I visited the national post's parcel centre today. They are going out to tender for vacuum grippers for their sorting robots. Each is one unit with its own compressed-air ejector and one bellows suction cup, with nothing electrical on it. The robots pick cartons and padded bags out of mixed piles. The contract is for 1,500 a year over four years, at no more than 150 euros each. Bids are ranked with wear parts included, so these must be sold singly. A worn cup or a fouled ejector is changed in the cell, by hand.

What they need:
- 4 kg hanging still, or 2 kg lifted at 1 g, with a safety factor of two, at the 60 kPa they expect on leaky goods. Heavier parcels and fast sideways moves get several grippers.
- 75 kPa on tight goods, and at least 4 Nl/s of suction with the cup open, because card leaks.
- Air at 6 bar, 7 at most. No more than 2 Nl/s used at 6 bar.
- 20 mm of height difference and a 10° slope taken up together. The smallest parcel face is 90 mm square.
- The parcel drops when the air is shut off. People are fenced out.
- At most 400 g, 240 mm long, and 140 mm from tool plate to parcel.
- The hall is damp and dusty, with scraps of tape and label about. The air carries a little compressor oil.

What it must fit:
- A 40 mm round tool plate with four M6 screws on a 20 mm square, an 8 mm pilot, and a 5 mm dowel 14 mm off centre.
- A 3/8 inch air tube coming down beside that plate. Some cells feed from the side (G1/4) or from above (G1/8) instead.
- A vacuum switch with an ISO 16030 G1/4 stud, 6.5 mm long.
- A 3/4 inch exhaust hose.
- Their existing stock of cups with G1/2 studs.

# The design

**What a parcel asks of the vacuum**

The two lifting cases ask for the same force. Hanging still: 4 kg × 9.81 × 2 = 78.5 N. Lifted at 1 g: 2 kg × 19.6 × 2 = 78.5 N. At 60 kPa that needs 1,308 mm², a circle of 40.8 mm. I count only the narrowest section of the bellows, not the wider lip, because a stretched bellows pulls through its waist. I make the waist 42 mm outside, which is 39.6 mm inside its wall. Air on the inner 1,232 mm² gives 74 N, and the wall carries the other 5 N in tension.

**Much air and deep vacuum from one jet**

The air limit sets the jet. A 1.3 mm throat at 7 bar absolute passes 0.0404 × 700,000 × 1.33×10⁻⁶ / √293 = 2.2 g/s, about 1.8 Nl/s at 1.2 g a litre. A 1.4 mm throat would pass 2.1 and break the limit.

With that air I need both 4 Nl/s open and 75 kPa sealed. A single stage has one receiver: narrow, it pulls deep but moves little air; wide, the reverse. I use three stages in line, with throats of 3.8, 6 and 9 mm. With the cup open, all three draw. As the vacuum deepens past what the third and then the second stage can make, rubber flaps shut their windows and the first stage pulls on alone. I estimate 5 Nl/s and 75 kPa, both to be proved on a bench.

**An ejector longer than the reach**

From inlet to diffuser tip the ejector is 155 mm long. Standing upright over the cup, it alone would break the 140 mm limit. So it lies level and crosses the cup's axis, with its first windows above the cup port. The tool plate then sits 125 mm above the lip plane. Elbow to exhaust measures 75.5 + 134 = 209.5 mm.

**A short block and a holder that opens by hand**

A block long enough for the whole ejector would be heavier, and would still need a cap to let the cartridge out. The aluminium block therefore stops at 86 mm, and a turned aluminium holder screws on with M22 × 1 and covers the rest. Its round 26 mm grip saves at least (28 × 27 − 531) × 57.5 = 13 cm³, or 35 g, against carrying on the square arm. It ends in a 19 mm spigot for the exhaust hose. The third stage's windows lie inside the holder, so an 18 mm bore around the 15 mm cartridge leads their suction back to the block.

Alone, the holder's O-ring would only drag against turning, and the feed seal stays in its bore for just five turns. So a sprung acetal plate, 1.5 mm thick, is screwed to the arm and reaches over the grip as a catch. Its 4 mm peg stands in one of twelve blind holes round the holder. Screwed home, the holder turns back to the nearest hole, by 30° or 0.08 mm at most. About 10 N under the plate's free end lifts the peg out.

The block's boss is 40 mm across, to suit the tool plate. The bought swivel elbow's socket starts 57.5 mm from the cup axis, so the tube clears the plate's 20 mm radius. The spare feed ports open into the gallery at x = −30. The switch port opens into the vacuum chamber, with 8.25 mm free above the cartridge for the 6.5 mm stud.

**Keeping three nozzles in line and in order**

The nozzles go into a nylon body as one string. Two posts on each of the first two stand on the floors of notches in the next. They set the gaps of 1.5 and 2.5 mm, turn the flaps to face their windows, and carry the vacuum's pull of about 11 N (151 mm² × 0.075 MPa). V keys and two barbs fix the first nozzle in the body's mouth.

At 7 bar the feed pushes on the 11 mm bore with 95 mm² × 0.7 = 67 N and holds the cartridge against a cone in the holder. Nylon grows in a damp hall, so 1.5 mm stays free at the other end, 1.4% of the 105 mm between. That covers nylon at 50% humidity, under 1%, but not soaked, over 2%; its growth in this hall has to be worked out and may call for more room.

Nozzles are acetal, which takes up little water. Flaps and O-rings are nitrile, for the oil in the air. A steel mesh in the cup fitting stops scraps; its 1.2 mm openings are smaller than the 1.5 mm gap at the jet.

**A cup that follows the pile**

A 10° slope takes 30 × sin 10° = 5.2 mm at the edge of the folds, on top of the 20 mm of height: 25.2 mm. Two folds close by only 19.3 mm. Three close by 10 + 10 + 9.3 = 29.3 mm. The lip is 77 mm across, inside the 90 mm parcel face.

Bellows and support are TPU. The lip is silicone, softer against card creases, and a separate piece so that it can be replaced alone. Both cup joints work alike: a rim with a 45.4 mm bore is stretched over a 54 mm skirt into a groove. That is 19% of stretch, meant for bare hands. Notches in the skirts keep an air way open when the cup is drawn flat.

The support snaps over a barb on an aluminium fitting with a G1/2 thread. With that fitting out, the post's own cups screw in, but need a screen of their own.

**What 6,000 units will pay for**

The price rules out turned metal nozzles: the posts, notches and thin tubes would need turning and milling on three pieces a unit. Moulding gives them in one shot, and four years of orders share the tools. Body and nozzles come from split cavities. Their O-ring grooves are turned afterwards, so no seam runs under a ring, and the jet's throat is drilled to size.

The block goes the other way. A die casting would still need its ports and bores machined, so the die would save little. It is milled from flat bar in five set-ups.

Holder and fitting are turned, and the holder's twelve holes milled. Support, bellows and catch are injection moulded, flaps and lip compression moulded. Plugs are moulded with their threads. Elbow, screen, screws and O-rings are bought.

**Building it, and opening it in the cell**

Flaps and O-rings go on the two intermediate nozzles. The string is stacked in the open and pushed into the body until it snaps. The cartridge slides into the block, guided by 30° cones, and the holder screws home over it. The catch is set with its peg in a hole and held by two M3 screws. Plugs and elbow follow. The fitting, with its support on, is tightened with a 12 mm hexagon key through its bore. Then come the screen, the bellows and the lip.

In service, the lip or bellows pulls off by hand. Once the hand valve asked for below has vented the gripper and is locked shut, lifting the catch and unscrewing the holder frees the cartridge.

**Against the brief**

- Lifting, factor two: to be tested. Of the 78.5 N, the bellows' waist carries about 74 by air and 5 in its wall, but the snap joints are unproven; I estimate that the bellows' rim lets go at 115 N or more.
- 75 kPa sealed and 4 Nl/s open: to be tested.
- Air use: met, 1.8 Nl/s of the 2 allowed at 6 bar.
- 7 bar: met by calculation. The elbow is rated for 10 bar, a side plug's thread sees about 1.5 MPa from the air, and the cartridge's shoulder 2.4, where damp nylon yields near 40. Seating governs the plugs: 1 N m pulls the top one with about 1,000 / (0.2 × 9.7) = 515 N, 17 MPa on the 30 mm² of its neck; damp PA6-GF30 bears about 100. A proof test follows.
- Height and slope together: the folds have room enough, 29.3 mm against 25.2; sealing on the slope is to be tested.
- Parcel face: met, 77 mm on 90.
- Mass: about 342 g from volumes against 400, met on that estimate.
- Length and reach: met, 209.5 and 125 mm against 240 and 140.
- Connections: met as drawn (four M6 on a 20 mm square, 8 mm pilot, 5 mm dowel at 14 mm), for a pilot up to 4 mm high, a dowel up to 6 and cup studs up to 14 mm long. A stud over 8 mm in the switch port needs an adapter. Cells that feed from the side or above need a blanking plug in the elbow.
- Release: air returns through the exhaust; time to be tested.
- Changes by hand: to be tested.
- Wear parts: lip, bellows and cartridge come off separately, so can be sold singly.
- Damp, dust and oil: life to be tested. The TPU must be an ether grade, since damp breaks down ester ones.
- Price: not costed. The moulded cartridge, the block from bar and the bought elbow serve it. The unit, against 150 euros, and each wear part must be costed before the bid.

Weak spots, still open:
- A failed air supply drops the parcel just as a closed valve does, so a stop circuit must leave the valve open. Whoever then unscrews the holder can have the cartridge blown at the hand. My offer therefore sets a condition: no gripper gets air until its cell's feed has a hand valve that vents the gripper and locks shut. It stands in the cell's pipe, outside the fence, and is used once the robot has put its parcel down. The post has yet to agree to valve and stop circuit.
- Only the catch keeps a swinging exhaust hose from unscrewing the holder, which would drop the parcel and throw the holder off. I reckon with 0.3 kg of hose, 150 mm off the axis at 2 g: 0.9 N m, or 73 N on the peg and 16 MPa at its root, about a quarter of what acetal bears once. Fatigue at that notch has still to be worked out and may call for a thicker peg. The real hose may pull harder, so before release the catch is to be tried on a moving robot with the hose on.
- The bellows pushes back with perhaps 60 N when fully folded, so a 4 kg parcel may not be drawn all the way up. The post must say whether its lift height allows up to 30 mm of hang.
- The plugs' mould seam crosses the neck under their O-rings and must be kept fine.

design.py (build123d, millimetres) builds the pieces and their assembly, and ends with product, the parts list, where each made piece names the folder of its shop programs. Its other words: bodies: what moves as one, the first standing still; joins: how the copies of a body hold; joints: a tree, each at 0 in the pose drawn; holds_by: the pair that keeps a setting, or hand, or load; flexible: thin and springy; order: each copy with the way it comes from, and how far; show: about six seconds of the product at work; stands: false if it is held, hung or bolted down; mounted: what a wall, door or bench holds; flexes: a piece that bends as the hinge; bends: pressed aside as the other moves; part_of: the larger machine; limbs: a latch, tab or flap that bends as part of its piece; yearly: how many are made in a year; spec: the ratings, loads, sizes and flows of such a product; turn: leaves its place by turning; tools: tool points with their payload. Part 1 of 2:

FILE: design.py
"""Vacuum gripper: a three-stage air ejector in an aluminium block, over one three-fold bellows cup."""

import math
from collections import namedtuple

from build123d import *


# Air is the only supply: no cable, board or sensor is on the unit.
# Feed, 0.6 MPa (0.7 at most): elbow, port 1, gallery, drive nozzle. Its 1.3 throat passes 1.8 Nl/s.
# Vacuum, about 5 Nl/s with the cup open and 75 kPa with it sealed: lip, bellows, screen, port 2, chamber, the windows of three stages.
# Flaps shut the third stage's windows and then the second's as the vacuum deepens.
# Exhaust: diffuser, holder, port 3's spigot. With the feed off, air returns this way and frees the load.
FEED_BAR, MOST_BAR, VACUUM_BAR = 6, 7, -0.75
# The cup holds 80 N at 60 kPa. The rated load hangs at rest under it, with a safety factor of 2.
# In motion the same factor allows 40 N / (g + a): 2 kg at 1 g. Sideways moves and tall loads take several cups.
HOLDING_N, PAYLOAD_KG = 80, 4
STROKE, TILT = 30, 15  # the folds meet at the stroke's end, where the bellows pushes back with about 60 N

LEAD_IN, EDGE, PLAY = 0.4, 0.3, 0.05
DRILL_POINT, REAMING, DRAFT = 140, 0.2, 0.5
RELEASE = 0.1  # the draft of a short moulded face, as a length
MOULD_PLAY = 0.2  # the clearance of a moulded fit

Thread = namedtuple("Thread", "d pitch drill")
G18 = Thread(9.728, 0.907, 8.8)  # ISO 228 G1/8
G14 = Thread(13.157, 1.337, 11.8)  # ISO 228 G1/4
G12 = Thread(20.955, 1.814, 19)  # ISO 228 G1/2
M22 = Thread(22, 1, 21)  # ISO 261 M22 x 1
M6 = Thread(6, 1, 5)  # ISO 261 M6
M3 = Thread(3, 0.5, 2.5)  # ISO 261 M3

# A sealed screw joint: an O-ring on the neck behind the male thread, squeezed a fifth in a seat at the port's mouth
# Plugs are seated with 1 N m, the cup with 10, and the holder by hand. The O-rings' drag keeps plugs and cup from working loose, and the catch keeps the holder.
# The spare ports take ISO 16030 air fittings (G1/4: a 6.5 stud). The cartridge lies 8.25 under the vacuum port's face: a stud over 8 needs an adapter.
Port = namedtuple("Port", "thread neck_d seat_d seat_h ring length tapped drilled")
TOP_PORT = Port(G18, neck_d=8.2, seat_d=10.6, seat_h=2.2, ring=(8, 1.5), length=7, tapped=9, drilled=11)
SIDE_PORT = Port(G14, neck_d=11.4, seat_d=13.8, seat_h=2.2, ring=(11, 1.5), length=7, tapped=13, drilled=15.2)
CUP_PORT = Port(G12, neck_d=18.2, seat_d=21.4, seat_h=3, ring=(18, 2), length=11, tapped=14, drilled=22)
HOLDER_PORT = Port(M22, neck_d=20.4, seat_d=22.8, seat_h=2.2, ring=(20, 1.5), length=11, tapped=13, drilled=29)
FEED_RING, EXHAUST_RING, SWIVEL_RING, GROOVE_W = (8.5, 1.5), (13.5, 1.5), (9.5, 1.5), 2.2  # bore and cord
# The cartridge's five O-ring grooves are turned after moulding, so that no seam runs under a ring

# Block; its origin is where the ejector's axis crosses the cup's
AXIS_Z = 105.5
BLOCK_L, ARM_W, ARM_H = 86, 28, 27
BOSS_D, BOSS_FLATS, BOSS_TOP, BOSS_BOTTOM = 40, 33, 19.5, -25
PAD_L, PAD_R = 28.5, 7
FEED_X = -30  # the two spare feed ports
INLET_TAPPED, INLET_DRILLED = 14, 16.5  # port 1 has the 11 of full thread that an ISO 7-1 R1/4 taper needs, and seals it in the first 6
CHAMBER_D, CHAMBER_X = 19, -12  # vacuum chamber and its floor
END_FLOAT = 1.5  # room for the polyamide cartridge to swell; the feed presses it on the holder's shoulder
NOZZLE_SEAT_D, NOZZLE_SEAT_LEAD = 11, 3  # H7; runs on to port 1 as the feed gallery
FUNNEL = 30  # half angle of the cones that guide the cartridge into chamber, seat and holder
MOUNT_PITCH, MOUNT_TAPPED, MOUNT_DRILLED = 20, 9, 11  # four M6 for the bracket or tool plate of the robot
PILOT_D, PILOT_H = 8, 4  # centres that plate
DOWEL_D, DOWEL_X, DOWEL_REAMED, DOWEL_DRILLED = 5, -14, 6, 7  # H7 and left bare, for an ISO 2338 pin in that plate, which clocks the block

# Holder; its origin is the face that seats on the block
GRIP_D, GRIP_WAIST_D, GRIP_FROM, GRIP_TO, GRIP_L = 26, 23, 6, 54, 57.5
CONE_D, CONE_TO = 22, 61.5
SPIGOT_D, HOLDER_L = 19, 91  # for 3/4 inch hose or a silencer
BEAD_D, BEAD_L, BEAD_ROOT_R = 21.5, 3, 0.6
RETURN_D, RETURN_TO, RETURN_MOUTH_D, RETURN_LEAD = 18, 34.5, 19, 4  # leads the third stage's suction back to the block
SEAL_BORE_D, SEAL_BORE_TO, SEAL_LEAD = 16, 51.5, 2.5  # ends in a cone, which is the cartridge's shoulder
EXHAUST_D = 14.5
PEG_HOLES, PEG_HOLE_D, PEG_FLOOR_R, PEG_AT = 12, 4.4, 11, 5  # blind holes round the grip, for the catch

# Catch, a sprung plate on the block's arm; its origin is on the arm's top face, over the cup's axis
CATCH_FROM, CATCH_TO, CATCH_W, CATCH_T, CATCH_R = 22, 55, 27, 1.5, 2
PEG_D, PEG_L = 4, 2.2  # reaches 1.7 into the holder; the plate's free end is lifted by hand to turn the holder
CATCH_SCREW_X, CATCH_PITCH, CATCH_HOLE_D, CATCH_TAPPED, CATCH_DRILLED = 26, 20.5, 3.4, 5, 6  # in the arm's corners, clear of the chamber
SCREW_L, SCREW_HEAD_D, SCREW_HEAD_H, SCREW_SOCKET, SCREW_SOCKET_H = 6, 5.5, 3, 2.5, 1.5  # ISO 4762 M3

# Plugs; the origin is the face under the head
Plug = namedtuple("Plug", "port head_d socket")
SIDE_PLUG = Plug(SIDE_PORT, head_d=19, socket=8)
TOP_PLUG = Plug(TOP_PORT, head_d=15, socket=5)
HEAD_H, HEAD_R, HEAD_DRAFT, SOCKET_H, SOCKET_LEAD = 3.5, 1, 3, 8, 0.8
PLUG_TURNS, NECK_R = (12, 0), 0.5
THREAD_ANGLE, THREAD_DEPTH, THREAD_FLAT, THREAD_START = 55, 0.64, 1 / 6, 45  # Whitworth form; depth and flat in pitches

# Cartridge body; lengths run downstream from its mouth
MOUTH_D, BORE_STEP, SEAT_L, BODY_L = 14.8, 0.6, 0.6, 140  # each step is a cone that stops a nozzle and leads its O-ring in
SLEEVE, SLEEVE_TAPER = ((16.5, 17), (16, 43.5), (15, 81)), 1  # outside diameter, and how far it runs
DIFFUSER_FROM, DIFFUSER_BELL_D, DIFFUSER_THROAT, DIFFUSER_THROAT_D = 80, 11, 86, 9
DIFFUSER_NECK_D, DIFFUSER_NECK, DIFFUSER_EXIT_D, DIFFUSER_WALL = 12.4, 86, 12, 1
TIP_LAND, TIP_LEAD = 0.5, 3
VANES, VANE_W, VANE_FROM, VANE_RAMP = 4, 1, 71, 3.5  # centre the third nozzle's tip
LAND_D, RIB_W, BODY_GROOVE_D, RING_PITCH = 15.7, 1.5, 13.6, 7.5
WINDOW_W, WINDOW_R, WINDOW_DRAFT = 7.5, 1.5, 2
FIRST_WINDOW = (7, 13)
FLAP_WINDOWS = ((6.1, 9.6), (10.9, 14.4))  # from the flap's ring; the bar between them backs the leaf against the vacuum
SNAP_AT, SNAP_L, SNAP_W, SNAP_H, SNAP_SLOT_R = 2.5, 2, 4, 0.45, 0.8
VEE_W, VEE_TIP_W, VEE_L = 4, 0.8, 2.2  # keys that clock the drive nozzle in the body's mouth

# Drive nozzle; its origin is the body's mouth
NOZZLE_FLANGE_H, INLET_L, INLET_BORE_D, INLET_GROOVE_D, INLET_LEAD = 1.5, 13.5, 6.2, 8.6, 0.6
INLET_RING_AT = -11  # the feed seal lies 5 deep in its bore: five turns of the holder
PLUG_L, RECESS_D, RECESS_FLOOR = 5.5, 10.6, 1
JET_ROOT_D, JET_TIP_D, JET_TIP = 8.2, 3.6, 12.5
JET_BORE_TO, THROAT_FROM, THROAT_TO, THROAT_D, JET_EXIT_D = 3.5, 7, 8.5, 1.3, 1.9

# The three nozzles go into the body as one string. Two posts on each stand on the floors of funnelled notches in the next:
# they set the gaps, bear the vacuum's pull, and clock the flaps over the windows
POST_W, POST_T, POST_AT, POST_LEAD = 2, 1.5, 6.2, 0.4
POST_NOTCH_H, POST_FUNNEL = 2, 1
FIN_L, FIN_RAMP = 3.5, 2  # the second nozzle's posts stand on fins at its tip

# Intermediate nozzles and their flap valves; a nozzle's origin is the start of its seat, a flap's the face of its ring
Stage = namedtuple("Stage", "steps seat length bell_d throat_at throat_d exit_d tube_d groove_d ring notch_from")
SECOND = Stage(steps=0, seat=17, length=21, bell_d=5.6, throat_at=0.5, throat_d=3.8, exit_d=4.2, tube_d=6.4, groove_d=11.5, ring=(11, 1.5), notch_from=4)
THIRD = Stage(steps=1, seat=43.5, length=33.5, bell_d=8.4, throat_at=6, throat_d=6, exit_d=6.6, tube_d=8.6, groove_d=10.4, ring=(10, 1.5), notch_from=2)
FLANGE_H, STAGE_RING_AT, FLAP_AT = 3, 3.1, 5.2
GATE_SINK, GATE_FLAT_TO, GATE_FLAT_DRAFT = 0.8, 1, 3  # a flat on the flange keeps the gate's vestige off the body's bore
CORING_D, CORING_W, CORING_TO = 7, 1.3, 3.4  # hollows the second nozzle's flange
RING_SEAT_D, RING_SEAT_W, COLLAR_D, COLLAR_W, COLLAR_LEAD, KEY_W = 8.4, 2, 10.2, 0.9, 1.3, 1.6
FLAP_RING_D, LEAF_T, LEAF_FROM, LEAF_TO = 7.8, 0.85, 4.2, 16.5
LEAF_PRESS = 0.2  # a free leaf stands so far outside the body's bore, and so rests shut
SPINE_ARC, HINGE_ARC, LEAF_ARC, LEAF_LIFT = 18, 22, 146, 9

# Cup fitting; its origin is the face that seats on the block
FITTING_D, FITTING_FLATS, FITTING_H, FITTING_TURN = 28, 24, 6, -45
SHOULDER_D, SHOULDER_H, SHOULDER_CONE, SHANK_D, HUB_H = 22, 2.5, 1, 18.5, 8  # in the support
RIB_D, RIB_AT, RIB_H, BARB_D, BARB_H = 19.3, 4.8, 1.4, 20, 4.2  # the barb's long ramp lets the support go on by hand
FITTING_BORE_D, FITTING_SOCKET = 12.4, 12.1  # ISO 4762's socket for a 12 key
SCREEN_MOUTH_D, SCREEN_AT, SCREEN_GROOVE_D, SCREEN_GROOVE_W = 14.4, 1.2, 15.2, 1
SCREEN_D, SCREEN_T, MESH_PITCH, MESH_WIRE = 15, 0.6, 1.5, 0.3

# The cup's modules join by one kind of coupling: a rim that is stretched over a notched skirt into a groove
COUPLING_D, COUPLING_H, RIM_BORE_D = 47, 2, 45.4
RIM_BEAD_D, RIM_BEAD_W, RIM_BEAD_H = 50, 2, 0.5  # under the lip's rim; the groove squeezes it there by a fifth
SKIRT_D, SKIRT_H, SKIRT_LAND, SKIRT_END_D, SKIRT_BORE_D = 54, 3, 1.4, 51, 43
NOTCHES, NOTCH_W, NOTCH_H, NOTCH_DRAFT = 12, 3.5, 1, 20
# The bellows' top rim has a thin flare instead. The flat roof of the support's groove bends it down, and the outside air presses it tight
FLARE_D, FLARE_ROOT_D, FLARE_H, FLARE_T, FLARE_ROOM = 51, 48, 1.3, 0.6, 0.9

# Support; its origin is the roof of its groove
SUPPORT_Z = 66
SUPPORT_TOP_D, SUPPORT_NECK_D, SUPPORT_NECK_H = 40.5, 41.5, 2
SUPPORT_D, SUPPORT_RIM_H, SUPPORT_UNDER_D = 62, 1, 58
HUB_D, HUB_LEAD, HOLLOW_D, SUPPORT_WEB = 28, 4, 35.5, 3.5

# Bellows; heights from the lip plane
FOLDS, FOLD_PITCH, FIRST_CREST = 3, 17, 24
CREST_D, BAND_H, BAND_ROOT_D, BAND_ROOT_H = 67.5, 2.4, 63.5, 3.4
KNEE_D, KNEE_H, WAIST_D, WAIST_H, WAIST_R = 60.5, 7, 42, 2.2, 1.4
FOOT_Z, FOOT_D, FOOT_RIM_H, FOOT_WAIST_D, FOOT_WAIST_Z = 10, 61, 1.2, 47, 17.5
NAPE_D, NAPE_Z, CROWN_D, CROWN_Z, CROWN_TOP_D = 60.5, 62, 61.5, 63.5, 58
BELLOWS_WALL, CREST_BORE_D = 1.2, 59.4  # the core leaves through waists that stretch by no more than half

# Lip; its origin is the lip plane
LIP_D, LIP_TOP_D, LIP_KNEE_D, LIP_KNEE_Z, LIP_KNEE_R, LIP_EDGE = 77, 58.5, 63, 6.5, 8, 0.6
LIP_WALL, LIP_LAND = 1.8, 1.2

# Push-in elbow, 3/8 inch tube x R1/4; its origin is where its two axes cross
ELBOW_X = -66.5
LEG_D, SOCKET_D, SOCKET_CONE, SOCKET_FROM, SOCKET_TO = 13.5, 18, 7.5, 9, 23
ARM_D, ARM_CONE, ARM_FROM, ARM_TO, WEB_FROM = 16.5, 2, 3.5, 14, 5
HEX_FLATS, HEX_CORNER_D, HEX_FROM, HEX_TO, HEX_CHAMFER = 17.5, 19.5, 15.5, 19, 0.8
STEM_NECK_D, STEM_NECK_TO, SEALANT_D = 12.5, 20.5, 14
STEM_TO = 31.5  # 8 into port 1: a turn and a half past hand tight
BUTTON_D, BUTTON_T, BUTTON_TOP, BUTTON_SLEEVE_D, BUTTON_TRAVEL = 16, 1.5, 26.5, 11, 1.5
TUBE_D, TUBE_STOP, ELBOW_BORE_D = 9.6, 5, 8
SWIVEL_D, SWIVEL_FROM, SWIVEL_RING_AT, SWIVEL_GROOVE_D = 12, 5, 7.6, 9.6
SWIVEL_BARB_D, SWIVEL_BARB_FROM, SWIVEL_BARB_TO = 12.9, 10, 11.5
CELL_D, CELL_WALL, GUIDE_FROM = 14.6, 1, 18.6
SEAL_SEAT_D, SEAL_FROM, SEAL_H, SEAL_D, SEAL_LIP_D = 13, 11, 3, 13.5, 9
GRAB_AT, GRAB_T, GRAB_D, GRAB_DROP, GRAB_TEETH, GRAB_SLIT = 16.4, 0.2, 9.2, 1.4, 8, 0.5

CHAMBER_L = BLOCK_L / 2 - CHAMBER_X
PAD_END = PAD_L / 2 + math.sqrt(PAD_R**2 - (PAD_R - (BOSS_FLATS - ARM_W) / 2) ** 2)
MOUNT_HOLES = [(x * MOUNT_PITCH / 2, y * MOUNT_PITCH / 2) for x, y in ((1, 1), (-1, 1), (-1, -1), (1, -1))]
GRIP_SAG = (GRIP_D - GRIP_WAIST_D) / 2
GRIP_R = ((GRIP_TO - GRIP_FROM) ** 2 / 4 + GRIP_SAG**2) / (2 * GRIP_SAG)
INLET_D, INLET_END = NOZZLE_SEAT_D - MOULD_PLAY, -NOZZLE_FLANGE_H - INLET_L
MOUTH_X = CHAMBER_X + END_FLOAT + NOZZLE_FLANGE_H
BODY_STOP = BLOCK_L / 2 + SEAL_BORE_TO - MOUTH_X
BODY_RINGS = [BODY_STOP - RIB_W - GROOVE_W / 2 - k * RING_PITCH for k in (1, 0)]
WINDOWS = [FIRST_WINDOW] + [(stage.seat + FLAP_AT + first, stage.seat + FLAP_AT + last) for stage in (SECOND, THIRD) for first, last in FLAP_WINDOWS]
POST_END = POST_NOTCH_H - FLANGE_H  # from the seat of the nozzle that the post stands in
FITTING_Z = AXIS_Z + BOSS_BOTTOM
FITTING_END = -FITTING_H - HUB_H - BARB_H
SUPPORT_TOP = FITTING_Z - FITTING_H - SUPPORT_Z
RIM_Z = SUPPORT_Z - FLARE_ROOM
CRESTS = [FIRST_CREST + k * FOLD_PITCH for k in range(FOLDS)]

ALONG_X = Rot(Y=90)
PORT_1 = Plane(origin=(-BLOCK_L / 2, 0, 0), z_dir=(-1, 0, 0))
PORT_2 = Plane(origin=(0, 0, BOSS_BOTTOM), z_dir=(0, 0, -1))
PORT_3 = Plane(origin=(BLOCK_L / 2, 0, 0), z_dir=(1, 0, 0))
TOP_FACE = Plane(origin=(FEED_X, 0, ARM_H / 2), z_dir=(0, 0, 1))
SIDE_FACES = [Plane(origin=at, x_dir=(1, 0, 0), z_dir=(0, -1, 0)) for at in ((FEED_X, -ARM_W / 2, 0), (0, -BOSS_FLATS / 2, 0))]
CATCH_SCREWS = [(CATCH_SCREW_X, side * CATCH_PITCH / 2) for side in (1, -1)]
CATCH_FACES = [Plane(origin=(x, y, ARM_H / 2), z_dir=(0, 0, 1)) for x, y in CATCH_SCREWS]


def slope(angle):
    return math.tan(math.radians(angle))


def half_section(corners):
    """A face on Plane.XZ through (radius, height) corners; a third number rounds that corner."""
    with BuildSketch(Plane.XZ) as sketch:
        Polygon(*(corner[:2] for corner in corners), align=None)
        for radius in sorted({corner[2] for corner in corners if len(corner) > 2}):
            vertices = sketch.vertices()
            fillet([vertices.sort_by_distance(corner[:2])[0] for corner in corners if corner[2:] == (radius,)], radius)
    return sketch.sketch


def band(inner_d, outer_d, low, high):
    """The half section of a plain ring or groove."""
    return half_section([(inner_d / 2, low), (outer_d / 2, low), (outer_d / 2, high), (inner_d / 2, high)])


def drill_point(d):
    return d / 2 / slope(DRILL_POINT / 2)


def funnel_l(wide_d, narrow_d):
    return (wide_d - narrow_d) / 2 / slope(FUNNEL)


def mouth(d):
    return [(0, 0), (d / 2 + LEAD_IN, 0), (d / 2, -LEAD_IN)]


def tapped_hole(thread, tapped, drilled):
    """Corners of a tapped hole from the thread's end to the drill's point; its mouth is at height 0."""
    core = thread.drill / 2
    return [(thread.d / 2, -tapped), (core, -tapped), (core, -drilled), (0, -drilled - drill_point(thread.drill))]


def port_hole(port):
    seat = [(port.seat_d / 2, -port.seat_h), (port.thread.d / 2, -port.seat_h)]
    return mouth(port.seat_d) + seat + tapped_hole(port.thread, port.tapped, port.drilled)


def stud(port):
    """Corners of a male thread from the seating face at height 0, over its neck, down to its chamfered tip."""
    neck, crest = port.neck_d / 2, port.thread.d / 2
    return [(neck, 0), (neck, -port.seat_h), (crest, -port.seat_h), (crest, -port.length + crest - neck), (neck, -port.length)]


def make_block():
    seat, top = NOZZLE_SEAT_D / 2, Plane.XY.offset(BOSS_TOP)
    chamber = [(0, 0), (M22.drill / 2, 0), (M22.drill / 2, -HOLDER_PORT.drilled), (CHAMBER_D / 2, -HOLDER_PORT.drilled - funnel_l(M22.drill, CHAMBER_D)),
               (CHAMBER_D / 2, -CHAMBER_L), (seat + NOZZLE_SEAT_LEAD * slope(FUNNEL), -CHAMBER_L), (seat, -CHAMBER_L - NOZZLE_SEAT_LEAD), (seat, -BLOCK_L), (0, -BLOCK_L)]
    drilled = DOWEL_D - REAMING
    dowel = [(DOWEL_D / 2, -DOWEL_REAMED), (drilled / 2, -DOWEL_REAMED), (drilled / 2, -DOWEL_DRILLED), (0, -DOWEL_DRILLED - drill_point(drilled))]
    bores = [
        (PORT_3, chamber),
        (PORT_3, port_hole(HOLDER_PORT)),
        (PORT_1, mouth(G14.d) + tapped_hole(G14, INLET_TAPPED, INLET_DRILLED)),
        (PORT_2, port_hole(CUP_PORT)),
        (TOP_FACE, port_hole(TOP_PORT)),
        *((face, port_hole(SIDE_PORT)) for face in SIDE_FACES),
        *((top.shift_origin((x, y, BOSS_TOP)), mouth(M6.d) + tapped_hole(M6, MOUNT_TAPPED, MOUNT_DRILLED)) for x, y in MOUNT_HOLES),
        *((face, mouth(M3.d) + tapped_hole(M3, CATCH_TAPPED, CATCH_DRILLED)) for face in CATCH_FACES),
        (top, mouth(PILOT_D) + [(PILOT_D / 2, -PILOT_H), (0, -PILOT_H)]),
        (top.shift_origin((DOWEL_X, 0, BOSS_TOP)), mouth(DOWEL_D) + dowel),
    ]
    with BuildPart() as block:
        # Arms
        Box(BLOCK_L, ARM_W, ARM_H)
        chamfer(block.edges(), EDGE)
        with BuildSketch(Plane.XY.offset(BOSS_BOTTOM)):
            Circle(BOSS_D / 2)
            Rectangle(BLOCK_L, BOSS_FLATS, mode=Mode.INTERSECT)
        extrude(amount=BOSS_TOP - BOSS_BOTTOM)
        levels = block.edges().group_by(Axis.Z)
        chamfer(levels[0] + levels[-1], EDGE)
        # The flats run on into the arms and blend out
        with BuildSketch():
            Rectangle(2 * PAD_END, BOSS_FLATS)
            with GridLocations(2 * PAD_END, ARM_W + 2 * PAD_R, 2, 2):
                Circle(PAD_R, mode=Mode.SUBTRACT)
        extrude(amount=ARM_H / 2, both=True)
        # Chamber, ports and robot mount
        for face, corners in bores:
            revolve(face.location * half_section(corners), Axis(face.origin, face.z_dir), mode=Mode.SUBTRACT)
    return block.part


def make_holder():
    grip, spigot, bead, neck = GRIP_D / 2, SPIGOT_D / 2, BEAD_D / 2, HOLDER_L - BEAD_L
    exhaust, seal, passage, tip = EXHAUST_D / 2, SEAL_BORE_D / 2, RETURN_D / 2, -HOLDER_PORT.length
    outside = [(grip - EDGE, 0), (grip, EDGE), (grip, GRIP_L), (CONE_D / 2, CONE_TO), (spigot, CONE_TO), (spigot, neck, BEAD_ROOT_R),
               (bead - EDGE, neck), (bead, neck + EDGE), (bead, HOLDER_L - LEAD_IN), (bead - LEAD_IN, HOLDER_L)]
    inside = [(exhaust + LEAD_IN, HOLDER_L), (exhaust, HOLDER_L - LEAD_IN), (exhaust, SEAL_BORE_TO + funnel_l(SEAL_BORE_D, EXHAUST_D)), (seal, SEAL_BORE_TO),
              (seal, RETURN_TO + SEAL_LEAD), (passage, RETURN_TO), (passage, tip + RETURN_LEAD), (RETURN_MOUTH_D / 2, tip)]
    with BuildPart() as holder:
        revolve(half_section(outside + inside + stud(HOLDER_PORT)[::-1]), Axis.Z)
        # Waisted grip
        with BuildSketch(Plane.XZ):
            with BuildLine():
                ThreePointArc((grip, GRIP_FROM), (GRIP_WAIST_D / 2, (GRIP_FROM + GRIP_TO) / 2), (grip, GRIP_TO))
                Polyline((grip, GRIP_TO), (GRIP_D, GRIP_TO), (GRIP_D, GRIP_FROM), (grip, GRIP_FROM))
            make_face()
        revolve(axis=Axis.Z, mode=Mode.SUBTRACT)
        # Blind holes for the catch's peg
        for k in range(PEG_HOLES):
            way = Vector(1, 0, 0).rotate(Axis.Z, k * 360 / PEG_HOLES)
            with BuildSketch(Plane(origin=way * PEG_FLOOR_R + Vector(0, 0, PEG_AT), z_dir=way)):
                Circle(PEG_HOLE_D / 2)
            extrude(amount=GRIP_D / 2, mode=Mode.SUBTRACT)
    return holder.part


def make_catch():
    peg, peg_x = PEG_D / 2, BLOCK_L / 2 + PEG_AT
    outline = [(0, 0), (peg + EDGE, 0), (peg, -EDGE), (peg - RELEASE, LEAD_IN - PEG_L), (peg - RELEASE - LEAD_IN, -PEG_L), (0, -PEG_L)]
    with BuildPart() as catch:
        with BuildSketch():
            with Locations(((CATCH_FROM + CATCH_TO) / 2, 0)):
                RectangleRounded(CATCH_TO - CATCH_FROM, CATCH_W, CATCH_R)
        extrude(amount=CATCH_T, taper=DRAFT)
        # Holes for its screws
        with BuildSketch():
            with Locations(*CATCH_SCREWS):
                Circle(CATCH_HOLE_D / 2)
        extrude(amount=CATCH_T, taper=-DRAFT, mode=Mode.SUBTRACT)
        # The peg stands in one of the holder's holes
        revolve(Pos(X=peg_x) * half_section(outline), Axis((peg_x, 0, 0), (0, 0, 1)))
    return catch.part


def make_catch_screw():
    head, shank = SCREW_HEAD_D / 2, M3.d / 2
    outline = [(0, SCREW_HEAD_H), (head - EDGE, SCREW_HEAD_H), (head, SCREW_HEAD_H - EDGE), (head, 0),
               (shank, 0), (shank, EDGE - SCREW_L), (shank - EDGE, -SCREW_L), (0, -SCREW_L)]
    with BuildPart() as screw:
        revolve(half_section(outline), Axis.Z)
        with BuildSketch(Plane.XY.offset(SCREW_HEAD_H)):
            RegularPolygon(SCREW_SOCKET / 2, 6, major_radius=False)
        extrude(amount=-SCREW_SOCKET_H, mode=Mode.SUBTRACT)
    return screw.part


def thread_turn(size):
    """One turn of the groove of an ISO 228 thread, rising from height 0."""
    crest, root = size.d / 2 + RELEASE, size.d / 2 - THREAD_DEPTH * size.pitch
    narrow = THREAD_FLAT * size.pitch / 2
    wide = narrow + (crest - root) * slope(THREAD_ANGLE / 2)
    with BuildPart() as turn:
        sweep(half_section([(root, -narrow), (crest, -wide), (crest, wide), (root, narrow)]), Helix(size.pitch, size.pitch, crest), is_frenet=True)
    return turn.part


def plug(size):
    port, pitch = size.port, size.port.thread.pitch
    head, funnel = size.head_d / 2, size.socket / 2 / math.cos(math.radians(30)) + EDGE
    neck, crest, run_out = port.neck_d / 2, port.thread.d / 2, (port.thread.d - port.neck_d) / 4
    shank = [(neck, 0, NECK_R), (neck, run_out - port.seat_h), (crest, -run_out - port.seat_h), *stud(port)[-2:]]
    outline = [(0, HEAD_H), (head - HEAD_H * slope(HEAD_DRAFT), HEAD_H, HEAD_R), (head, 0), *shank, (0, -port.length)]
    lead_in = [(0, HEAD_H), (funnel, HEAD_H), (funnel - 2 * SOCKET_LEAD, HEAD_H - SOCKET_LEAD), (0, HEAD_H - SOCKET_LEAD)]
    groove = Rot(Z=THREAD_START) * thread_turn(port.thread)
    with BuildPart() as part:
        revolve(half_section(outline), Axis.Z)
        # The thread is moulded finished, so its helix is drawn
        for k in range(math.ceil((port.length - port.seat_h) / pitch) + 1):
            add(Pos(Z=-port.seat_h - k * pitch) * groove, mode=Mode.SUBTRACT)
        # Socket for an ISO 2936 hexagon key
        with BuildSketch(Plane.XY.offset(HEAD_H - SOCKET_H)):
            RegularPolygon(size.socket / 2, 6, major_radius=False, rotation=30)
        extrude(amount=SOCKET_H, taper=-2 * DRAFT, mode=Mode.SUBTRACT)
        revolve(half_section(lead_in), Axis.Z, mode=Mode.SUBTRACT)
    return part.part


def make_side_plug():
    return plug(SIDE_PLUG)


def make_top_plug():
    return plug(TOP_PLUG)


def bore_r(at, steps):
    """Radius of the cartridge body's drafted bore, behind so many nozzle seats."""
    return (MOUTH_D - steps * BORE_STEP) / 2 - at * slope(DRAFT)


def seat_cone(stage):
    """The two corners of a nozzle's seat in the cartridge body."""
    return [(bore_r(stage.seat, stage.steps), stage.seat), (bore_r(stage.seat + SEAT_L, stage.steps + 1), stage.seat + SEAT_L)]


def body_passage():
    """Corners of the cartridge body's inside, from its mouth to the diffuser's throat."""
    lead_in = [(bore_r(0, 0) + EDGE, 0), (bore_r(2 * EDGE, 0), 2 * EDGE)]
    seats = seat_cone(SECOND) + seat_cone(THIRD)
    bell = [(bore_r(DIFFUSER_FROM, 2), DIFFUSER_FROM), (DIFFUSER_BELL_D / 2, DIFFUSER_FROM), (DIFFUSER_THROAT_D / 2, DIFFUSER_THROAT)]
    return lead_in + seats + bell


def vee_keys(play=0.0):
    """The outline of the drive nozzle's keys on Plane.XZ, and with play that of their notches."""
    root, tip = (VEE_W + play) / 2, (VEE_TIP_W + play) / 2
    return half_section([(-root, 0), (root, 0), (tip, VEE_L + play), (-tip, VEE_L + play)])


def make_cartridge_body():
    starts = [0] + [end + SLEEVE_TAPER for _, end in SLEEVE]
    sleeve = [(d / 2, at) for (d, end), start in zip(SLEEVE, starts) for at in (start, end)]
    neck, exit_r = DIFFUSER_NECK_D / 2, DIFFUSER_EXIT_D / 2
    diffuser = [(neck, DIFFUSER_NECK), (neck, BODY_STOP), (exit_r + DIFFUSER_WALL, BODY_L - TIP_LEAD), (exit_r + TIP_LAND, BODY_L), (exit_r, BODY_L)]
    near, far, land, floor = GROOVE_W / 2, GROOVE_W / 2 + RIB_W, LAND_D / 2, BODY_GROOVE_D / 2
    ribs = [(neck - EDGE, -far - RELEASE), (land, -far), (land, -near), (floor, -near), (floor, near), (land, near), (land, far), (neck - EDGE, far)]
    stop_from, stop_to = (BODY_STOP + funnel_l(SEAL_BORE_D, d) for d in (LAND_D, EXHAUST_D))
    stop = [(neck - EDGE, BODY_STOP), (land, BODY_STOP), (land, stop_from), (EXHAUST_D / 2, stop_to), (neck - EDGE, stop_to + RELEASE)]
    guide, wall = (THIRD.tube_d + MOULD_PLAY) / 2, bore_r(VANE_FROM, 2) + RELEASE
    vane = [(wall, VANE_FROM), (guide, VANE_FROM + VANE_RAMP), (guide - 2 * RELEASE, DIFFUSER_THROAT), (DIFFUSER_BELL_D / 2, DIFFUSER_THROAT), (wall, DIFFUSER_FROM)]
    with BuildPart() as body:
        revolve(half_section(sleeve + diffuser + body_passage()[::-1]), Axis.Z)
        # Two pairs of ribs carry the exhaust seals; the last rib ends in a cone that bears on the holder's shoulder
        for at in BODY_RINGS:
            revolve(Pos(Z=at) * half_section(ribs), Axis.Z)
        revolve(half_section(stop), Axis.Z)
        # Vanes lead the third nozzle's tip onto the axis
        for k in range(VANES):
            extrude(Rot(Z=(k + 1 / 2) * 360 / VANES) * half_section(vane), VANE_W / 2, both=True)
        # Notches for the drive nozzle's keys
        extrude(vee_keys(MOULD_PLAY), MOUTH_D, both=True, mode=Mode.SUBTRACT)
        # Two slots take the drive nozzle's barbs; they are as wide as the windows, so that the mouth springs over the barbs
        with BuildSketch(Plane.YZ):
            with Locations((0, SNAP_AT + SNAP_L / 2)):
                RectangleRounded(WINDOW_W, SNAP_L + 2 * MOULD_PLAY, SNAP_SLOT_R)
        extrude(amount=MOUTH_D, both=True, taper=-DRAFT, mode=Mode.SUBTRACT)
        # Suction windows, on both sides of each stage
        for first, last in WINDOWS:
            with BuildSketch(Plane.YZ):
                with Locations((0, (first + last) / 2)):
                    RectangleRounded(WINDOW_W, last - first, WINDOW_R)
            extrude(amount=MOUTH_D, both=True, taper=-WINDOW_DRAFT, mode=Mode.SUBTRACT)
    return body.part


def jet_passage():
    """Corners of the drive nozzle's bore, from its inlet to its throat."""
    inlet, bore = INLET_END, INLET_BORE_D / 2
    return [(bore + EDGE, inlet), (bore, inlet + EDGE), (bore - EDGE, JET_BORE_TO), (THROAT_D / 2, THROAT_FROM)]


def post_tips(nozzle):
    """The edges of a nozzle's posts that meet the funnels of their notches."""
    return nozzle.edges().filter_by(Axis.Y).group_by(Axis.Z)[-1]


def make_drive_nozzle():
    inlet, spigot, flange = INLET_END, INLET_D / 2, SLEEVE[0][0] / 2
    fit, recess, root = bore_r(PLUG_L, 0) - MOULD_PLAY / 2, RECESS_D / 2, JET_ROOT_D / 2
    outside = [(spigot - INLET_LEAD, inlet), (spigot, inlet + 2 * INLET_LEAD), (spigot, -NOZZLE_FLANGE_H, 0.4), (flange - LEAD_IN, -NOZZLE_FLANGE_H),
               (flange, LEAD_IN - NOZZLE_FLANGE_H), (flange, 0), (fit, 0), (fit, PLUG_L - 2 * EDGE), (fit - EDGE, PLUG_L)]
    jet = [(recess + RELEASE, PLUG_L), (recess, RECESS_FLOOR, 0.4), (root + RELEASE, RECESS_FLOOR, 0.4), (root, PLUG_L),
           (JET_TIP_D / 2, JET_TIP), (JET_EXIT_D / 2, JET_TIP), (THROAT_D / 2, THROAT_TO)]
    barb = [(fit - EDGE, SNAP_AT), (fit + SNAP_H, SNAP_AT), (fit + SNAP_H, SNAP_AT + EDGE), (fit - RELEASE, SNAP_AT + SNAP_L), (fit - EDGE, SNAP_AT + SNAP_L)]
    barb_arc = math.degrees(SNAP_W / (fit + SNAP_H))
    with BuildPart() as keys:
        extrude(vee_keys(), MOUTH_D, both=True)
        revolve(band(2 * (fit - EDGE), 2 * flange, 0, VEE_L), Axis.Z, mode=Mode.INTERSECT)
    with BuildPart() as nozzle:
        revolve(half_section(outside + jet + jet_passage()[::-1]), Axis.Z)
        # Groove for the feed seal
        revolve(band(INLET_GROOVE_D, MOUTH_D, INLET_RING_AT - GROOVE_W / 2, INLET_RING_AT + GROOVE_W / 2), Axis.Z, mode=Mode.SUBTRACT)
        # Two barbs with a long lead-in snap into the body's slots, onto which the keys turn them
        for side in (0, 180):
            revolve(Rot(Z=side - barb_arc / 2) * half_section(barb), Axis.Z, barb_arc)
        add(keys.part)
        # Posts for the second nozzle
        with BuildSketch(Plane.XY.offset(PLUG_L)):
            with Locations((0, POST_AT), (0, -POST_AT)):
                Rectangle(POST_W, POST_T)
        extrude(amount=SECOND.seat + POST_END - PLUG_L, taper=DRAFT)
        chamfer(post_tips(nozzle), POST_LEAD)
    return nozzle.part


def receiver_passage(stage):
    """Corners of an intermediate nozzle's bore: bell mouth, throat and exit."""
    return [(stage.bell_d / 2, -FLANGE_H), (stage.throat_d / 2, stage.throat_at), (stage.exit_d / 2, stage.length)]


def flange_r(stage):
    return bore_r(stage.seat, stage.steps) - MOULD_PLAY / 2


def land_r(stage):
    """Radius of an intermediate nozzle on both sides of its O-ring."""
    return bore_r(stage.seat + FLAP_AT, stage.steps + 1) - MOULD_PLAY / 2


def receiver(stage):
    (wide, _), (narrow, _) = seat_cone(stage)
    flange, land = flange_r(stage), land_r(stage)
    tube, ring_end = stage.tube_d / 2, FLAP_AT + RING_SEAT_W
    cone = [(r, SEAT_L * (wide - r) / (wide - narrow)) for r in (flange, land)]
    groove = [(land, FLAP_AT), (RING_SEAT_D / 2, FLAP_AT), (RING_SEAT_D / 2, ring_end), (COLLAR_D / 2, ring_end), (COLLAR_D / 2, ring_end + COLLAR_W)]
    barrel = [(tube, ring_end + COLLAR_W + COLLAR_LEAD), (tube, stage.length - COLLAR_LEAD), (tube - RELEASE, stage.length)]
    slot = (POST_W + MOULD_PLAY) / 2
    flank = [(slot + POST_FUNNEL, -FLANGE_H), (slot, POST_FUNNEL - FLANGE_H), (slot - PLAY, POST_END)]
    notch = flank + [(-x, z) for x, z in flank[::-1]]
    ridge, eaves = flange - GATE_SINK, flange - GATE_SINK - flange * slope(GATE_FLAT_DRAFT)
    with BuildPart() as nozzle:
        revolve(half_section([(flange, -FLANGE_H)] + cone + groove + barrel + receiver_passage(stage)[::-1]), Axis.Z)
        # Groove for the O-ring that parts this stage from the one before
        revolve(band(stage.groove_d, MOUTH_D, STAGE_RING_AT - GROOVE_W / 2, STAGE_RING_AT + GROOVE_W / 2), Axis.Z, mode=Mode.SUBTRACT)
        # Funnelled notches for the posts of the nozzle before
        for side in (1, -1):
            extrude(Pos(Y=side * stage.notch_from) * half_section(notch), MOUTH_D / 2, dir=(0, side, 0), mode=Mode.SUBTRACT)
        # The gate's flat, drafted to both sides; it stops short of the O-ring's groove
        with BuildSketch(Plane.XY.offset(-FLANGE_H)):
            Polygon((-flange, eaves), (0, ridge), (flange, eaves), (flange, wide), (-flange, wide), align=None)
        extrude(amount=FLANGE_H + GATE_FLAT_TO, mode=Mode.SUBTRACT)
        # A key stands in the split of the flap's ring
        with BuildSketch(Plane.XY.offset(FLAP_AT)):
            Circle(COLLAR_D / 2)
            Circle(RING_SEAT_D / 2 - EDGE, mode=Mode.SUBTRACT)
            Rectangle(KEY_W, COLLAR_D, align=(Align.CENTER, Align.MAX), mode=Mode.INTERSECT)
        extrude(amount=RING_SEAT_W)
    return nozzle.part


def make_second_nozzle():
    inner, outer = CORING_D / 2, CORING_D / 2 + CORING_W
    coring = [(inner, -FLANGE_H), (outer, -FLANGE_H), (outer - RELEASE, CORING_TO, 0.4), (inner + RELEASE, CORING_TO, 0.4)]
    root, crest, tip, end = SECOND.tube_d / 2 - EDGE, COLLAR_D / 2, SECOND.length, THIRD.seat + POST_END - SECOND.seat
    post = [(root, tip - FIN_L), (crest, tip - FIN_L + FIN_RAMP), (crest, end), (crest - POST_T, end), (root, tip)]
    with BuildPart() as nozzle:
        add(receiver(SECOND))
        revolve(half_section(coring), Axis.Z, mode=Mode.SUBTRACT)
        # Posts for the third nozzle
        for side in (90, -90):
            extrude(Rot(Z=side) * half_section(post), POST_W / 2, both=True)
        chamfer(post_tips(nozzle), POST_LEAD)
    return nozzle.part


def make_third_nozzle():
    return receiver(THIRD)


def free_r(stage, at):
    """Outside radius of a free flap, so far from the face of its ring."""
    return bore_r(stage.seat + FLAP_AT + at, stage.steps + 1) + LEAF_PRESS


def leaf_r(stage):
    """Inside radius of a flap's leaves."""
    return free_r(stage, LEAF_TO) - LEAF_T


def flap(stage):
    inner = leaf_r(stage)
    with BuildPart() as valve:
        # Split ring, which grips its nozzle's groove
        with BuildSketch():
            Circle(inner)
            Circle(FLAP_RING_D / 2, mode=Mode.SUBTRACT)
            Rectangle(KEY_W, 2 * inner, align=(Align.CENTER, Align.MAX), mode=Mode.SUBTRACT)
        extrude(amount=RING_SEAT_W)
        # A spine on the +Y side, and a curved leaf to each side of it that presses on the body's bore
        for start, arc in ((0, SPINE_ARC), (LEAF_FROM, LEAF_ARC)):
            wall = [(inner, start), (free_r(stage, start), start), (free_r(stage, LEAF_TO), LEAF_TO), (inner, LEAF_TO)]
            revolve(Rot(Z=90 - arc) * half_section(wall), Axis.Z, 2 * arc)
    return valve.part


def make_second_flap():
    return flap(SECOND)


def make_third_flap():
    return flap(THIRD)


def spigot_outline():
    """Corners of the cup fitting's spigot from the collar down: shoulder, rib and barb."""
    shank, step, rib, barb = SHANK_D / 2, -FITTING_H - SHOULDER_H, -FITTING_H - RIB_AT, -FITTING_H - HUB_H
    return [(SHOULDER_D / 2, -FITTING_H), (SHOULDER_D / 2, step + SHOULDER_CONE), (shank, step),
            (shank, rib), (RIB_D / 2, rib), (RIB_D / 2, rib - EDGE), (shank, rib - RIB_H),
            (shank, barb), (BARB_D / 2, barb), (BARB_D / 2, barb - LEAD_IN), (shank - LEAD_IN, FITTING_END)]


def make_cup_fitting():
    rim, bore, entry, top = FITTING_D / 2, FITTING_BORE_D / 2, SCREEN_MOUTH_D / 2, CUP_PORT.length
    screen = FITTING_END + SCREEN_AT
    thread = [(r, -z) for r, z in stud(CUP_PORT)[::-1]]
    collar = [(rim - EDGE, 0), (rim, -EDGE), (rim, EDGE - FITTING_H), (rim - EDGE, -FITTING_H)]
    inside = [(entry + LEAD_IN, FITTING_END), (entry, FITTING_END + LEAD_IN), (entry, screen + SCREEN_GROOVE_W), (bore, screen + SCREEN_GROOVE_W),
              (bore, top - LEAD_IN), (bore + LEAD_IN, top)]
    with BuildPart() as fitting:
        revolve(half_section(thread + collar + spigot_outline() + inside), Axis.Z)
        # The screen is bowed and springs into this groove; suction presses it on the shoulder
        revolve(band(FITTING_BORE_D, SCREEN_GROOVE_D, screen, screen + SCREEN_GROOVE_W), Axis.Z, mode=Mode.SUBTRACT)
        # Socket for an ISO 2936 hexagon key, which reaches it through the cup when the screen is out
        with BuildSketch(Plane.XY.offset(FITTING_END)):
            RegularPolygon(FITTING_SOCKET / 2, 6, major_radius=False)
        extrude(amount=top - FITTING_END, mode=Mode.SUBTRACT)
        # Flats for a thin 24 mm spanner
        with BuildSketch():
            with GridLocations(FITTING_D, FITTING_FLATS + FITTING_D, 1, 2):
                Rectangle(FITTING_D, FITTING_D)
        extrude(amount=-FITTING_H, mode=Mode.SUBTRACT)
    return fitting.part


def make_screen():
    openings, opening = round(SCREEN_D / MESH_PITCH) + 1, MESH_PITCH - MESH_WIRE
    with BuildPart() as screen:
        with BuildSketch():
            Circle(SCREEN_D / 2)
            with GridLocations(MESH_PITCH, MESH_PITCH, openings, openings):
                Rectangle(opening, opening, mode=Mode.SUBTRACT)
        extrude(amount=SCREEN_T)
    return screen.part


def skirt(rim_top, room=0.0):
    """Corners of a coupling's groove and skirt, from the groove's roof, so much room over the rim, round to the skirt's bore."""
    floor = rim_top - COUPLING_H
    return [(COUPLING_D / 2, rim_top + room), (COUPLING_D / 2, floor), (SKIRT_D / 2, floor - RELEASE, 0.5), (SKIRT_D / 2, floor - SKIRT_LAND),
            (SKIRT_END_D / 2, floor - SKIRT_H), (SKIRT_BORE_D / 2 + EDGE, floor - SKIRT_H)]


def rim(top, beaded=True):
    """Corners of a coupling's rim as moulded, from over the skirt round to the top of its bore."""
    floor, middle, half = top - COUPLING_H, RIM_BEAD_D / 2, RIM_BEAD_W / 2
    bead = [(middle + half, floor), (middle + EDGE, floor - RIM_BEAD_H), (middle - EDGE, floor - RIM_BEAD_H), (middle - half, floor)]
    return [(SKIRT_D / 2 + 1, floor - RELEASE, 0.5), *(bead if beaded else []), (RIM_BORE_D / 2, floor), (RIM_BORE_D / 2, top)]


def notches(rim_top):
    """Air ways in a skirt, which stay open when the cup is drawn flat."""
    with BuildSketch(Plane.XY.offset(rim_top - COUPLING_H - SKIRT_H)) as sketch:
        with PolarLocations((SKIRT_D + SKIRT_BORE_D) / 4, NOTCHES, start_angle=180 / NOTCHES):
            Rectangle(SKIRT_D - SKIRT_BORE_D, NOTCH_W)
    return sketch.sketch


def flare():
    """Corners of the flare on the bellows' top rim, from its root round its tip."""
    tip, top = FLARE_D / 2, RIM_Z + FLARE_H
    return [(FLARE_ROOT_D / 2, RIM_Z), (tip, top - FLARE_T), (tip - RELEASE, top), (RIM_BORE_D / 2 + LEAD_IN, RIM_Z + FLARE_T)]


def make_support():
    web, hub_end, step = SUPPORT_TOP - SUPPORT_WEB, SUPPORT_TOP - HUB_H, SUPPORT_TOP - SHOULDER_H + SHOULDER_CONE
    cone = [(SUPPORT_TOP_D / 2, SUPPORT_TOP, 0.4), (SUPPORT_NECK_D / 2, SUPPORT_TOP - SUPPORT_NECK_H, 1.5),
            (SUPPORT_D / 2, SUPPORT_RIM_H, 0.3), (SUPPORT_UNDER_D / 2, RELEASE)]
    hollow = [(SKIRT_BORE_D / 2, 0), (HOLLOW_D / 2, web, 1), (HUB_D / 2 + EDGE, web, 1), (HUB_D / 2, hub_end, 0.5)]
    # A cone leads the fitting's barb into this bore, and its rib presses in and seals it
    bore = [(SHANK_D / 2 + PLAY, hub_end), (SHANK_D / 2, SUPPORT_TOP - HUB_LEAD), (SHOULDER_D / 2, step), (SHOULDER_D / 2 + PLAY, SUPPORT_TOP)]
    with BuildPart() as support:
        revolve(half_section(cone + skirt(-FLARE_ROOM, FLARE_ROOM) + hollow + bore), Axis.Z)
        extrude(notches(-FLARE_ROOM), NOTCH_H, taper=NOTCH_DRAFT, mode=Mode.SUBTRACT)
    return support.part


def bellows_outside():
    """Corners of the bellows' skin: foot, folds with a raised band on each crest, and crown."""
    knee, root, crest_r, waist_r = KNEE_D / 2, BAND_ROOT_D / 2, CREST_D / 2, WAIST_D / 2
    corners = [(LIP_TOP_D / 2, FOOT_Z + RELEASE), (FOOT_D / 2, FOOT_Z + FOOT_RIM_H, 0.6), (FOOT_WAIST_D / 2, FOOT_WAIST_Z, 0.6)]
    for crest in CRESTS:
        corners += [(knee, crest - KNEE_H / 2, 2), (root, crest - BAND_ROOT_H / 2), (crest_r, crest - BAND_H / 2, 0.8),
                    (crest_r, crest + BAND_H / 2, 0.8), (root, crest + BAND_ROOT_H / 2)]
        if crest < CRESTS[-1]:
            waist = crest + FOLD_PITCH / 2
            corners += [(knee, crest + KNEE_H / 2, 2), (waist_r, waist - WAIST_H / 2, WAIST_R), (waist_r, waist + WAIST_H / 2, WAIST_R)]
    return corners + [(NAPE_D / 2, NAPE_Z, 1), (CROWN_D / 2, CROWN_Z, 1), (CROWN_TOP_D / 2, RIM_Z - RELEASE, 1)] + flare()


def bellows_inside():
    """Corners of the room in the bellows, one wall inside its skin, from the foot's bore up to the top rim."""
    wall = BELLOWS_WALL
    knee, knee_h, waist_r, waist_h = CREST_BORE_D / 2, KNEE_H / 2 - wall, WAIST_D / 2 - wall, WAIST_H / 2 + wall * slope(33)
    corners = [(SKIRT_BORE_D / 2, FOOT_Z + wall, 1), (FOOT_D / 2 - 2 * wall, FOOT_Z + 1.5 * wall, 0.5), (FOOT_WAIST_D / 2 - 2 * wall, FOOT_WAIST_Z, 1.8)]
    for crest in CRESTS:
        corners += [(knee, crest - knee_h, 1)]
        if crest < CRESTS[-1]:
            waist = crest + FOLD_PITCH / 2
            corners += [(knee, crest + knee_h, 1), (waist_r, waist - waist_h, WAIST_R + wall), (waist_r, waist + waist_h, WAIST_R + wall)]
    return corners + [(knee, CRESTS[-1] + knee_h, 1)] + rim(RIM_Z, beaded=False)


def make_bellows():
    with BuildPart() as bellows:
        revolve(half_section(skirt(FOOT_Z)[::-1] + bellows_outside() + bellows_inside()[::-1]), Axis.Z)
        extrude(notches(FOOT_Z), NOTCH_H, taper=NOTCH_DRAFT, mode=Mode.SUBTRACT)
    return bellows.part


def make_lip():
    outside = [(LIP_TOP_D / 2, FOOT_Z + RELEASE, 0.6), (LIP_KNEE_D / 2, LIP_KNEE_Z, LIP_KNEE_R), (LIP_D / 2, LIP_EDGE), (LIP_D / 2, 0)]
    inside = [(LIP_D / 2 - LIP_LAND, 0), (LIP_KNEE_D / 2 - LIP_WALL, LIP_KNEE_Z - LIP_WALL / 3, LIP_KNEE_R - LIP_WALL)]
    with BuildPart() as lip:
        revolve(half_section(outside + inside + rim(FOOT_Z)), Axis.Z)
    return lip.part


def make_elbow_stem():
    bore, journal, neck, crest, face = ELBOW_BORE_D / 2, SWIVEL_D / 2 - PLAY, STEM_NECK_D / 2, G14.d / 2, ARM_TO + 2 * PLAY
    swivel = [(bore, SWIVEL_FROM), (journal - LEAD_IN, SWIVEL_FROM), (journal, SWIVEL_FROM + LEAD_IN), (journal, SWIVEL_BARB_FROM),
              (SWIVEL_BARB_D / 2, SWIVEL_BARB_TO), (journal, SWIVEL_BARB_TO), (journal, face)]
    nut = [(ARM_D / 2, face), (HEX_CORNER_D / 2, HEX_FROM), (HEX_CORNER_D / 2, HEX_TO - HEX_CHAMFER), (ARM_D / 2, HEX_TO)]
    thread = [(neck, HEX_TO), (neck, STEM_NECK_TO), (crest, STEM_NECK_TO + LEAD_IN), (crest, STEM_TO - 2 * LEAD_IN), (crest - 2 * LEAD_IN, STEM_TO), (bore, STEM_TO)]
    with BuildPart() as stem:
        revolve(half_section(swivel + nut + thread), Axis.Z)
        revolve(band(SWIVEL_GROOVE_D, ARM_D, SWIVEL_RING_AT - GROOVE_W / 2, SWIVEL_RING_AT + GROOVE_W / 2), Axis.Z, mode=Mode.SUBTRACT)
        with BuildSketch():
            RegularPolygon(HEX_FLATS / 2, 6, major_radius=False, rotation=30)
        extrude(amount=STEM_TO, mode=Mode.INTERSECT)
    return stem.part


def make_thread_sealant():
    """The sealant on the stem's thread; only the two turns that stand out of port 1 are drawn."""
    bore, crest, root = G14.d / 2, SEALANT_D / 2, SEALANT_D / 2 - EDGE
    start, end = STEM_NECK_TO + LEAD_IN, -BLOCK_L / 2 - ELBOW_X
    middle, flank = (start + end) / 2, G14.pitch / 2
    with BuildPart() as sealant:
        revolve(half_section([(bore, start), (root, start), (crest, middle - flank), (root, middle), (crest, middle + flank), (crest, end), (bore, end + LEAD_IN)]), Axis.Z)
    return sealant.part

def make_elbow_body():
    leg, bore, swivel, barb, cell = LEG_D / 2, ELBOW_BORE_D / 2, SWIVEL_D / 2, SWIVEL_BARB_D / 2 + PLAY, CELL_D / 2
    socket = [(0, -leg), (leg, -leg, leg - RELEASE), (leg, SOCKET_CONE), (SOCKET_D / 2, SOCKET_FROM), (SOCKET_D / 2, SOCKET_TO, 0.2), (0, SOCKET_TO)]
    arm = [(0, 0), (leg - PLAY, 0), (leg - PLAY, ARM_CONE), (ARM_D / 2, ARM_FROM), (ARM_D / 2, ARM_TO, 0.2), (0, ARM_TO)]
    tube_way = [(0, -bore), (bore + RELEASE, -bore, bore - 1), (bore + RELEASE, TUBE_STOP), (TUBE_D / 2, TUBE_STOP), (TUBE_D / 2, SEAL_FROM),
                (SEAL_SEAT_D / 2, SEAL_FROM), (SEAL_SEAT_D / 2, GRAB_AT), (cell, GRAB_AT), (cell, SOCKET_TO), (0, SOCKET_TO)]
    stem_way = [(0, 0), (bore - EDGE, 0), (bore - EDGE, SWIVEL_FROM - PLAY), (swivel, SWIVEL_FROM - PLAY), (swivel, SWIVEL_BARB_FROM - PLAY),
                (barb, SWIVEL_BARB_TO - PLAY), (barb, SWIVEL_BARB_TO + PLAY), (swivel, SWIVEL_BARB_TO + PLAY), (swivel, ARM_TO), (0, ARM_TO)]
    with BuildPart() as body:
        revolve(half_section(socket), Axis.Z)
        revolve(ALONG_X * half_section(arm), Axis.X)
        # Under the socket the arm runs on into the leg
        with BuildSketch(Plane.YZ):
            Circle(ARM_D / 2)
            with Locations((0, WEB_FROM)):
                Rectangle(ARM_D, ARM_D, align=(Align.CENTER, Align.MIN), mode=Mode.INTERSECT)
        extrude(amount=ARM_FROM)
        revolve(half_section(tube_way), Axis.Z, mode=Mode.SUBTRACT)
        revolve(ALONG_X * half_section(stem_way), Axis.X, mode=Mode.SUBTRACT)
    return body.part


def make_release_button():
    sleeve, bore, under = BUTTON_SLEEVE_D / 2, TUBE_D / 2, BUTTON_TOP - BUTTON_T
    barb = [(bore, GRAB_AT), (sleeve - EDGE, GRAB_AT), (sleeve + LEAD_IN, GUIDE_FROM), (sleeve, GUIDE_FROM)]
    flange = [(sleeve, under), (BUTTON_D / 2, under, 0.3), (BUTTON_D / 2, BUTTON_TOP, 0.4), (bore + LEAD_IN, BUTTON_TOP), (bore, BUTTON_TOP - LEAD_IN)]
    with BuildPart() as button:
        revolve(half_section(barb + flange), Axis.Z)
    return button.part


def make_guide_ring():
    with BuildPart() as ring:
        revolve(band(BUTTON_SLEEVE_D + 2 * PLAY, CELL_D + PLAY, GUIDE_FROM, SOCKET_TO), Axis.Z)
        revolve(band(CELL_D - 2 * CELL_WALL, CELL_D + PLAY, GRAB_AT + GRAB_T, GUIDE_FROM), Axis.Z)
    return ring.part


def make_grab_ring():
    cell, root, tip, top = CELL_D / 2, CELL_D / 2 - CELL_WALL, GRAB_D / 2, GRAB_AT + GRAB_T
    with BuildPart() as ring:
        revolve(half_section([(cell, GRAB_AT), (cell, top), (root, top), (tip, top - GRAB_DROP), (tip, GRAB_AT - GRAB_DROP), (root, GRAB_AT)]), Axis.Z)
        # Slits part the teeth that bite the tube
        with BuildSketch(Plane.XY.offset(top)):
            with PolarLocations((root + tip) / 2 - EDGE, GRAB_TEETH):
                Rectangle(root - tip, GRAB_SLIT)
        extrude(amount=-2 * GRAB_DROP, mode=Mode.SUBTRACT)
    return ring.part


def make_tube_seal():
    """A U-cup whose lips face the pressure: the outer is squeezed in its seat, the inner by the tube."""
    outer, lip, heel, top = SEAL_D / 2, SEAL_LIP_D / 2, SEAL_SEAT_D / 2, SEAL_FROM + SEAL_H
    corners = [(outer, SEAL_FROM), (heel, top), (TUBE_D / 2 + EDGE, top), (lip, SEAL_FROM + EDGE), (lip + 2 * EDGE, SEAL_FROM + EDGE),
               ((outer + lip) / 2, top - SEAL_H / 2), (outer - 2 * LEAD_IN, SEAL_FROM)]
    with BuildPart() as seal:
        revolve(half_section(corners), Axis.Z)
    return seal.part


def o_ring(bore, cord):
    with BuildPart() as ring:
        Torus((bore + cord) / 2, cord / 2)
    return ring.part


def make_top_plug_seal():
    return o_ring(*TOP_PORT.ring)


def make_side_plug_seal():
    return o_ring(*SIDE_PORT.ring)


def make_cup_seal():
    return o_ring(*CUP_PORT.ring)


def make_holder_seal():
    return o_ring(*HOLDER_PORT.ring)


def make_feed_seal():
    return o_ring(*FEED_RING)


def make_second_seal():
    return o_ring(*SECOND.ring)


def make_third_seal():
    return o_ring(*THIRD.ring)


def make_exhaust_seal():
    return o_ring(*EXHAUST_RING)


def make_swivel_seal():
    return o_ring(*SWIVEL_RING)


def on_ejector(x):
    """The place of a piece whose own Z runs down the ejector, with its origin at x."""
    return Pos(x, 0, AXIS_Z) * ALONG_X


def on_block(face, depth=0.0):
    return Pos(Z=AXIS_Z) * face.location * Pos(Z=-depth)


AT_ELBOW = Pos(ELBOW_X, 0, AXIS_Z)
AT_FITTING = Pos(Z=FITTING_Z) * Rot(Z=FITTING_TURN)
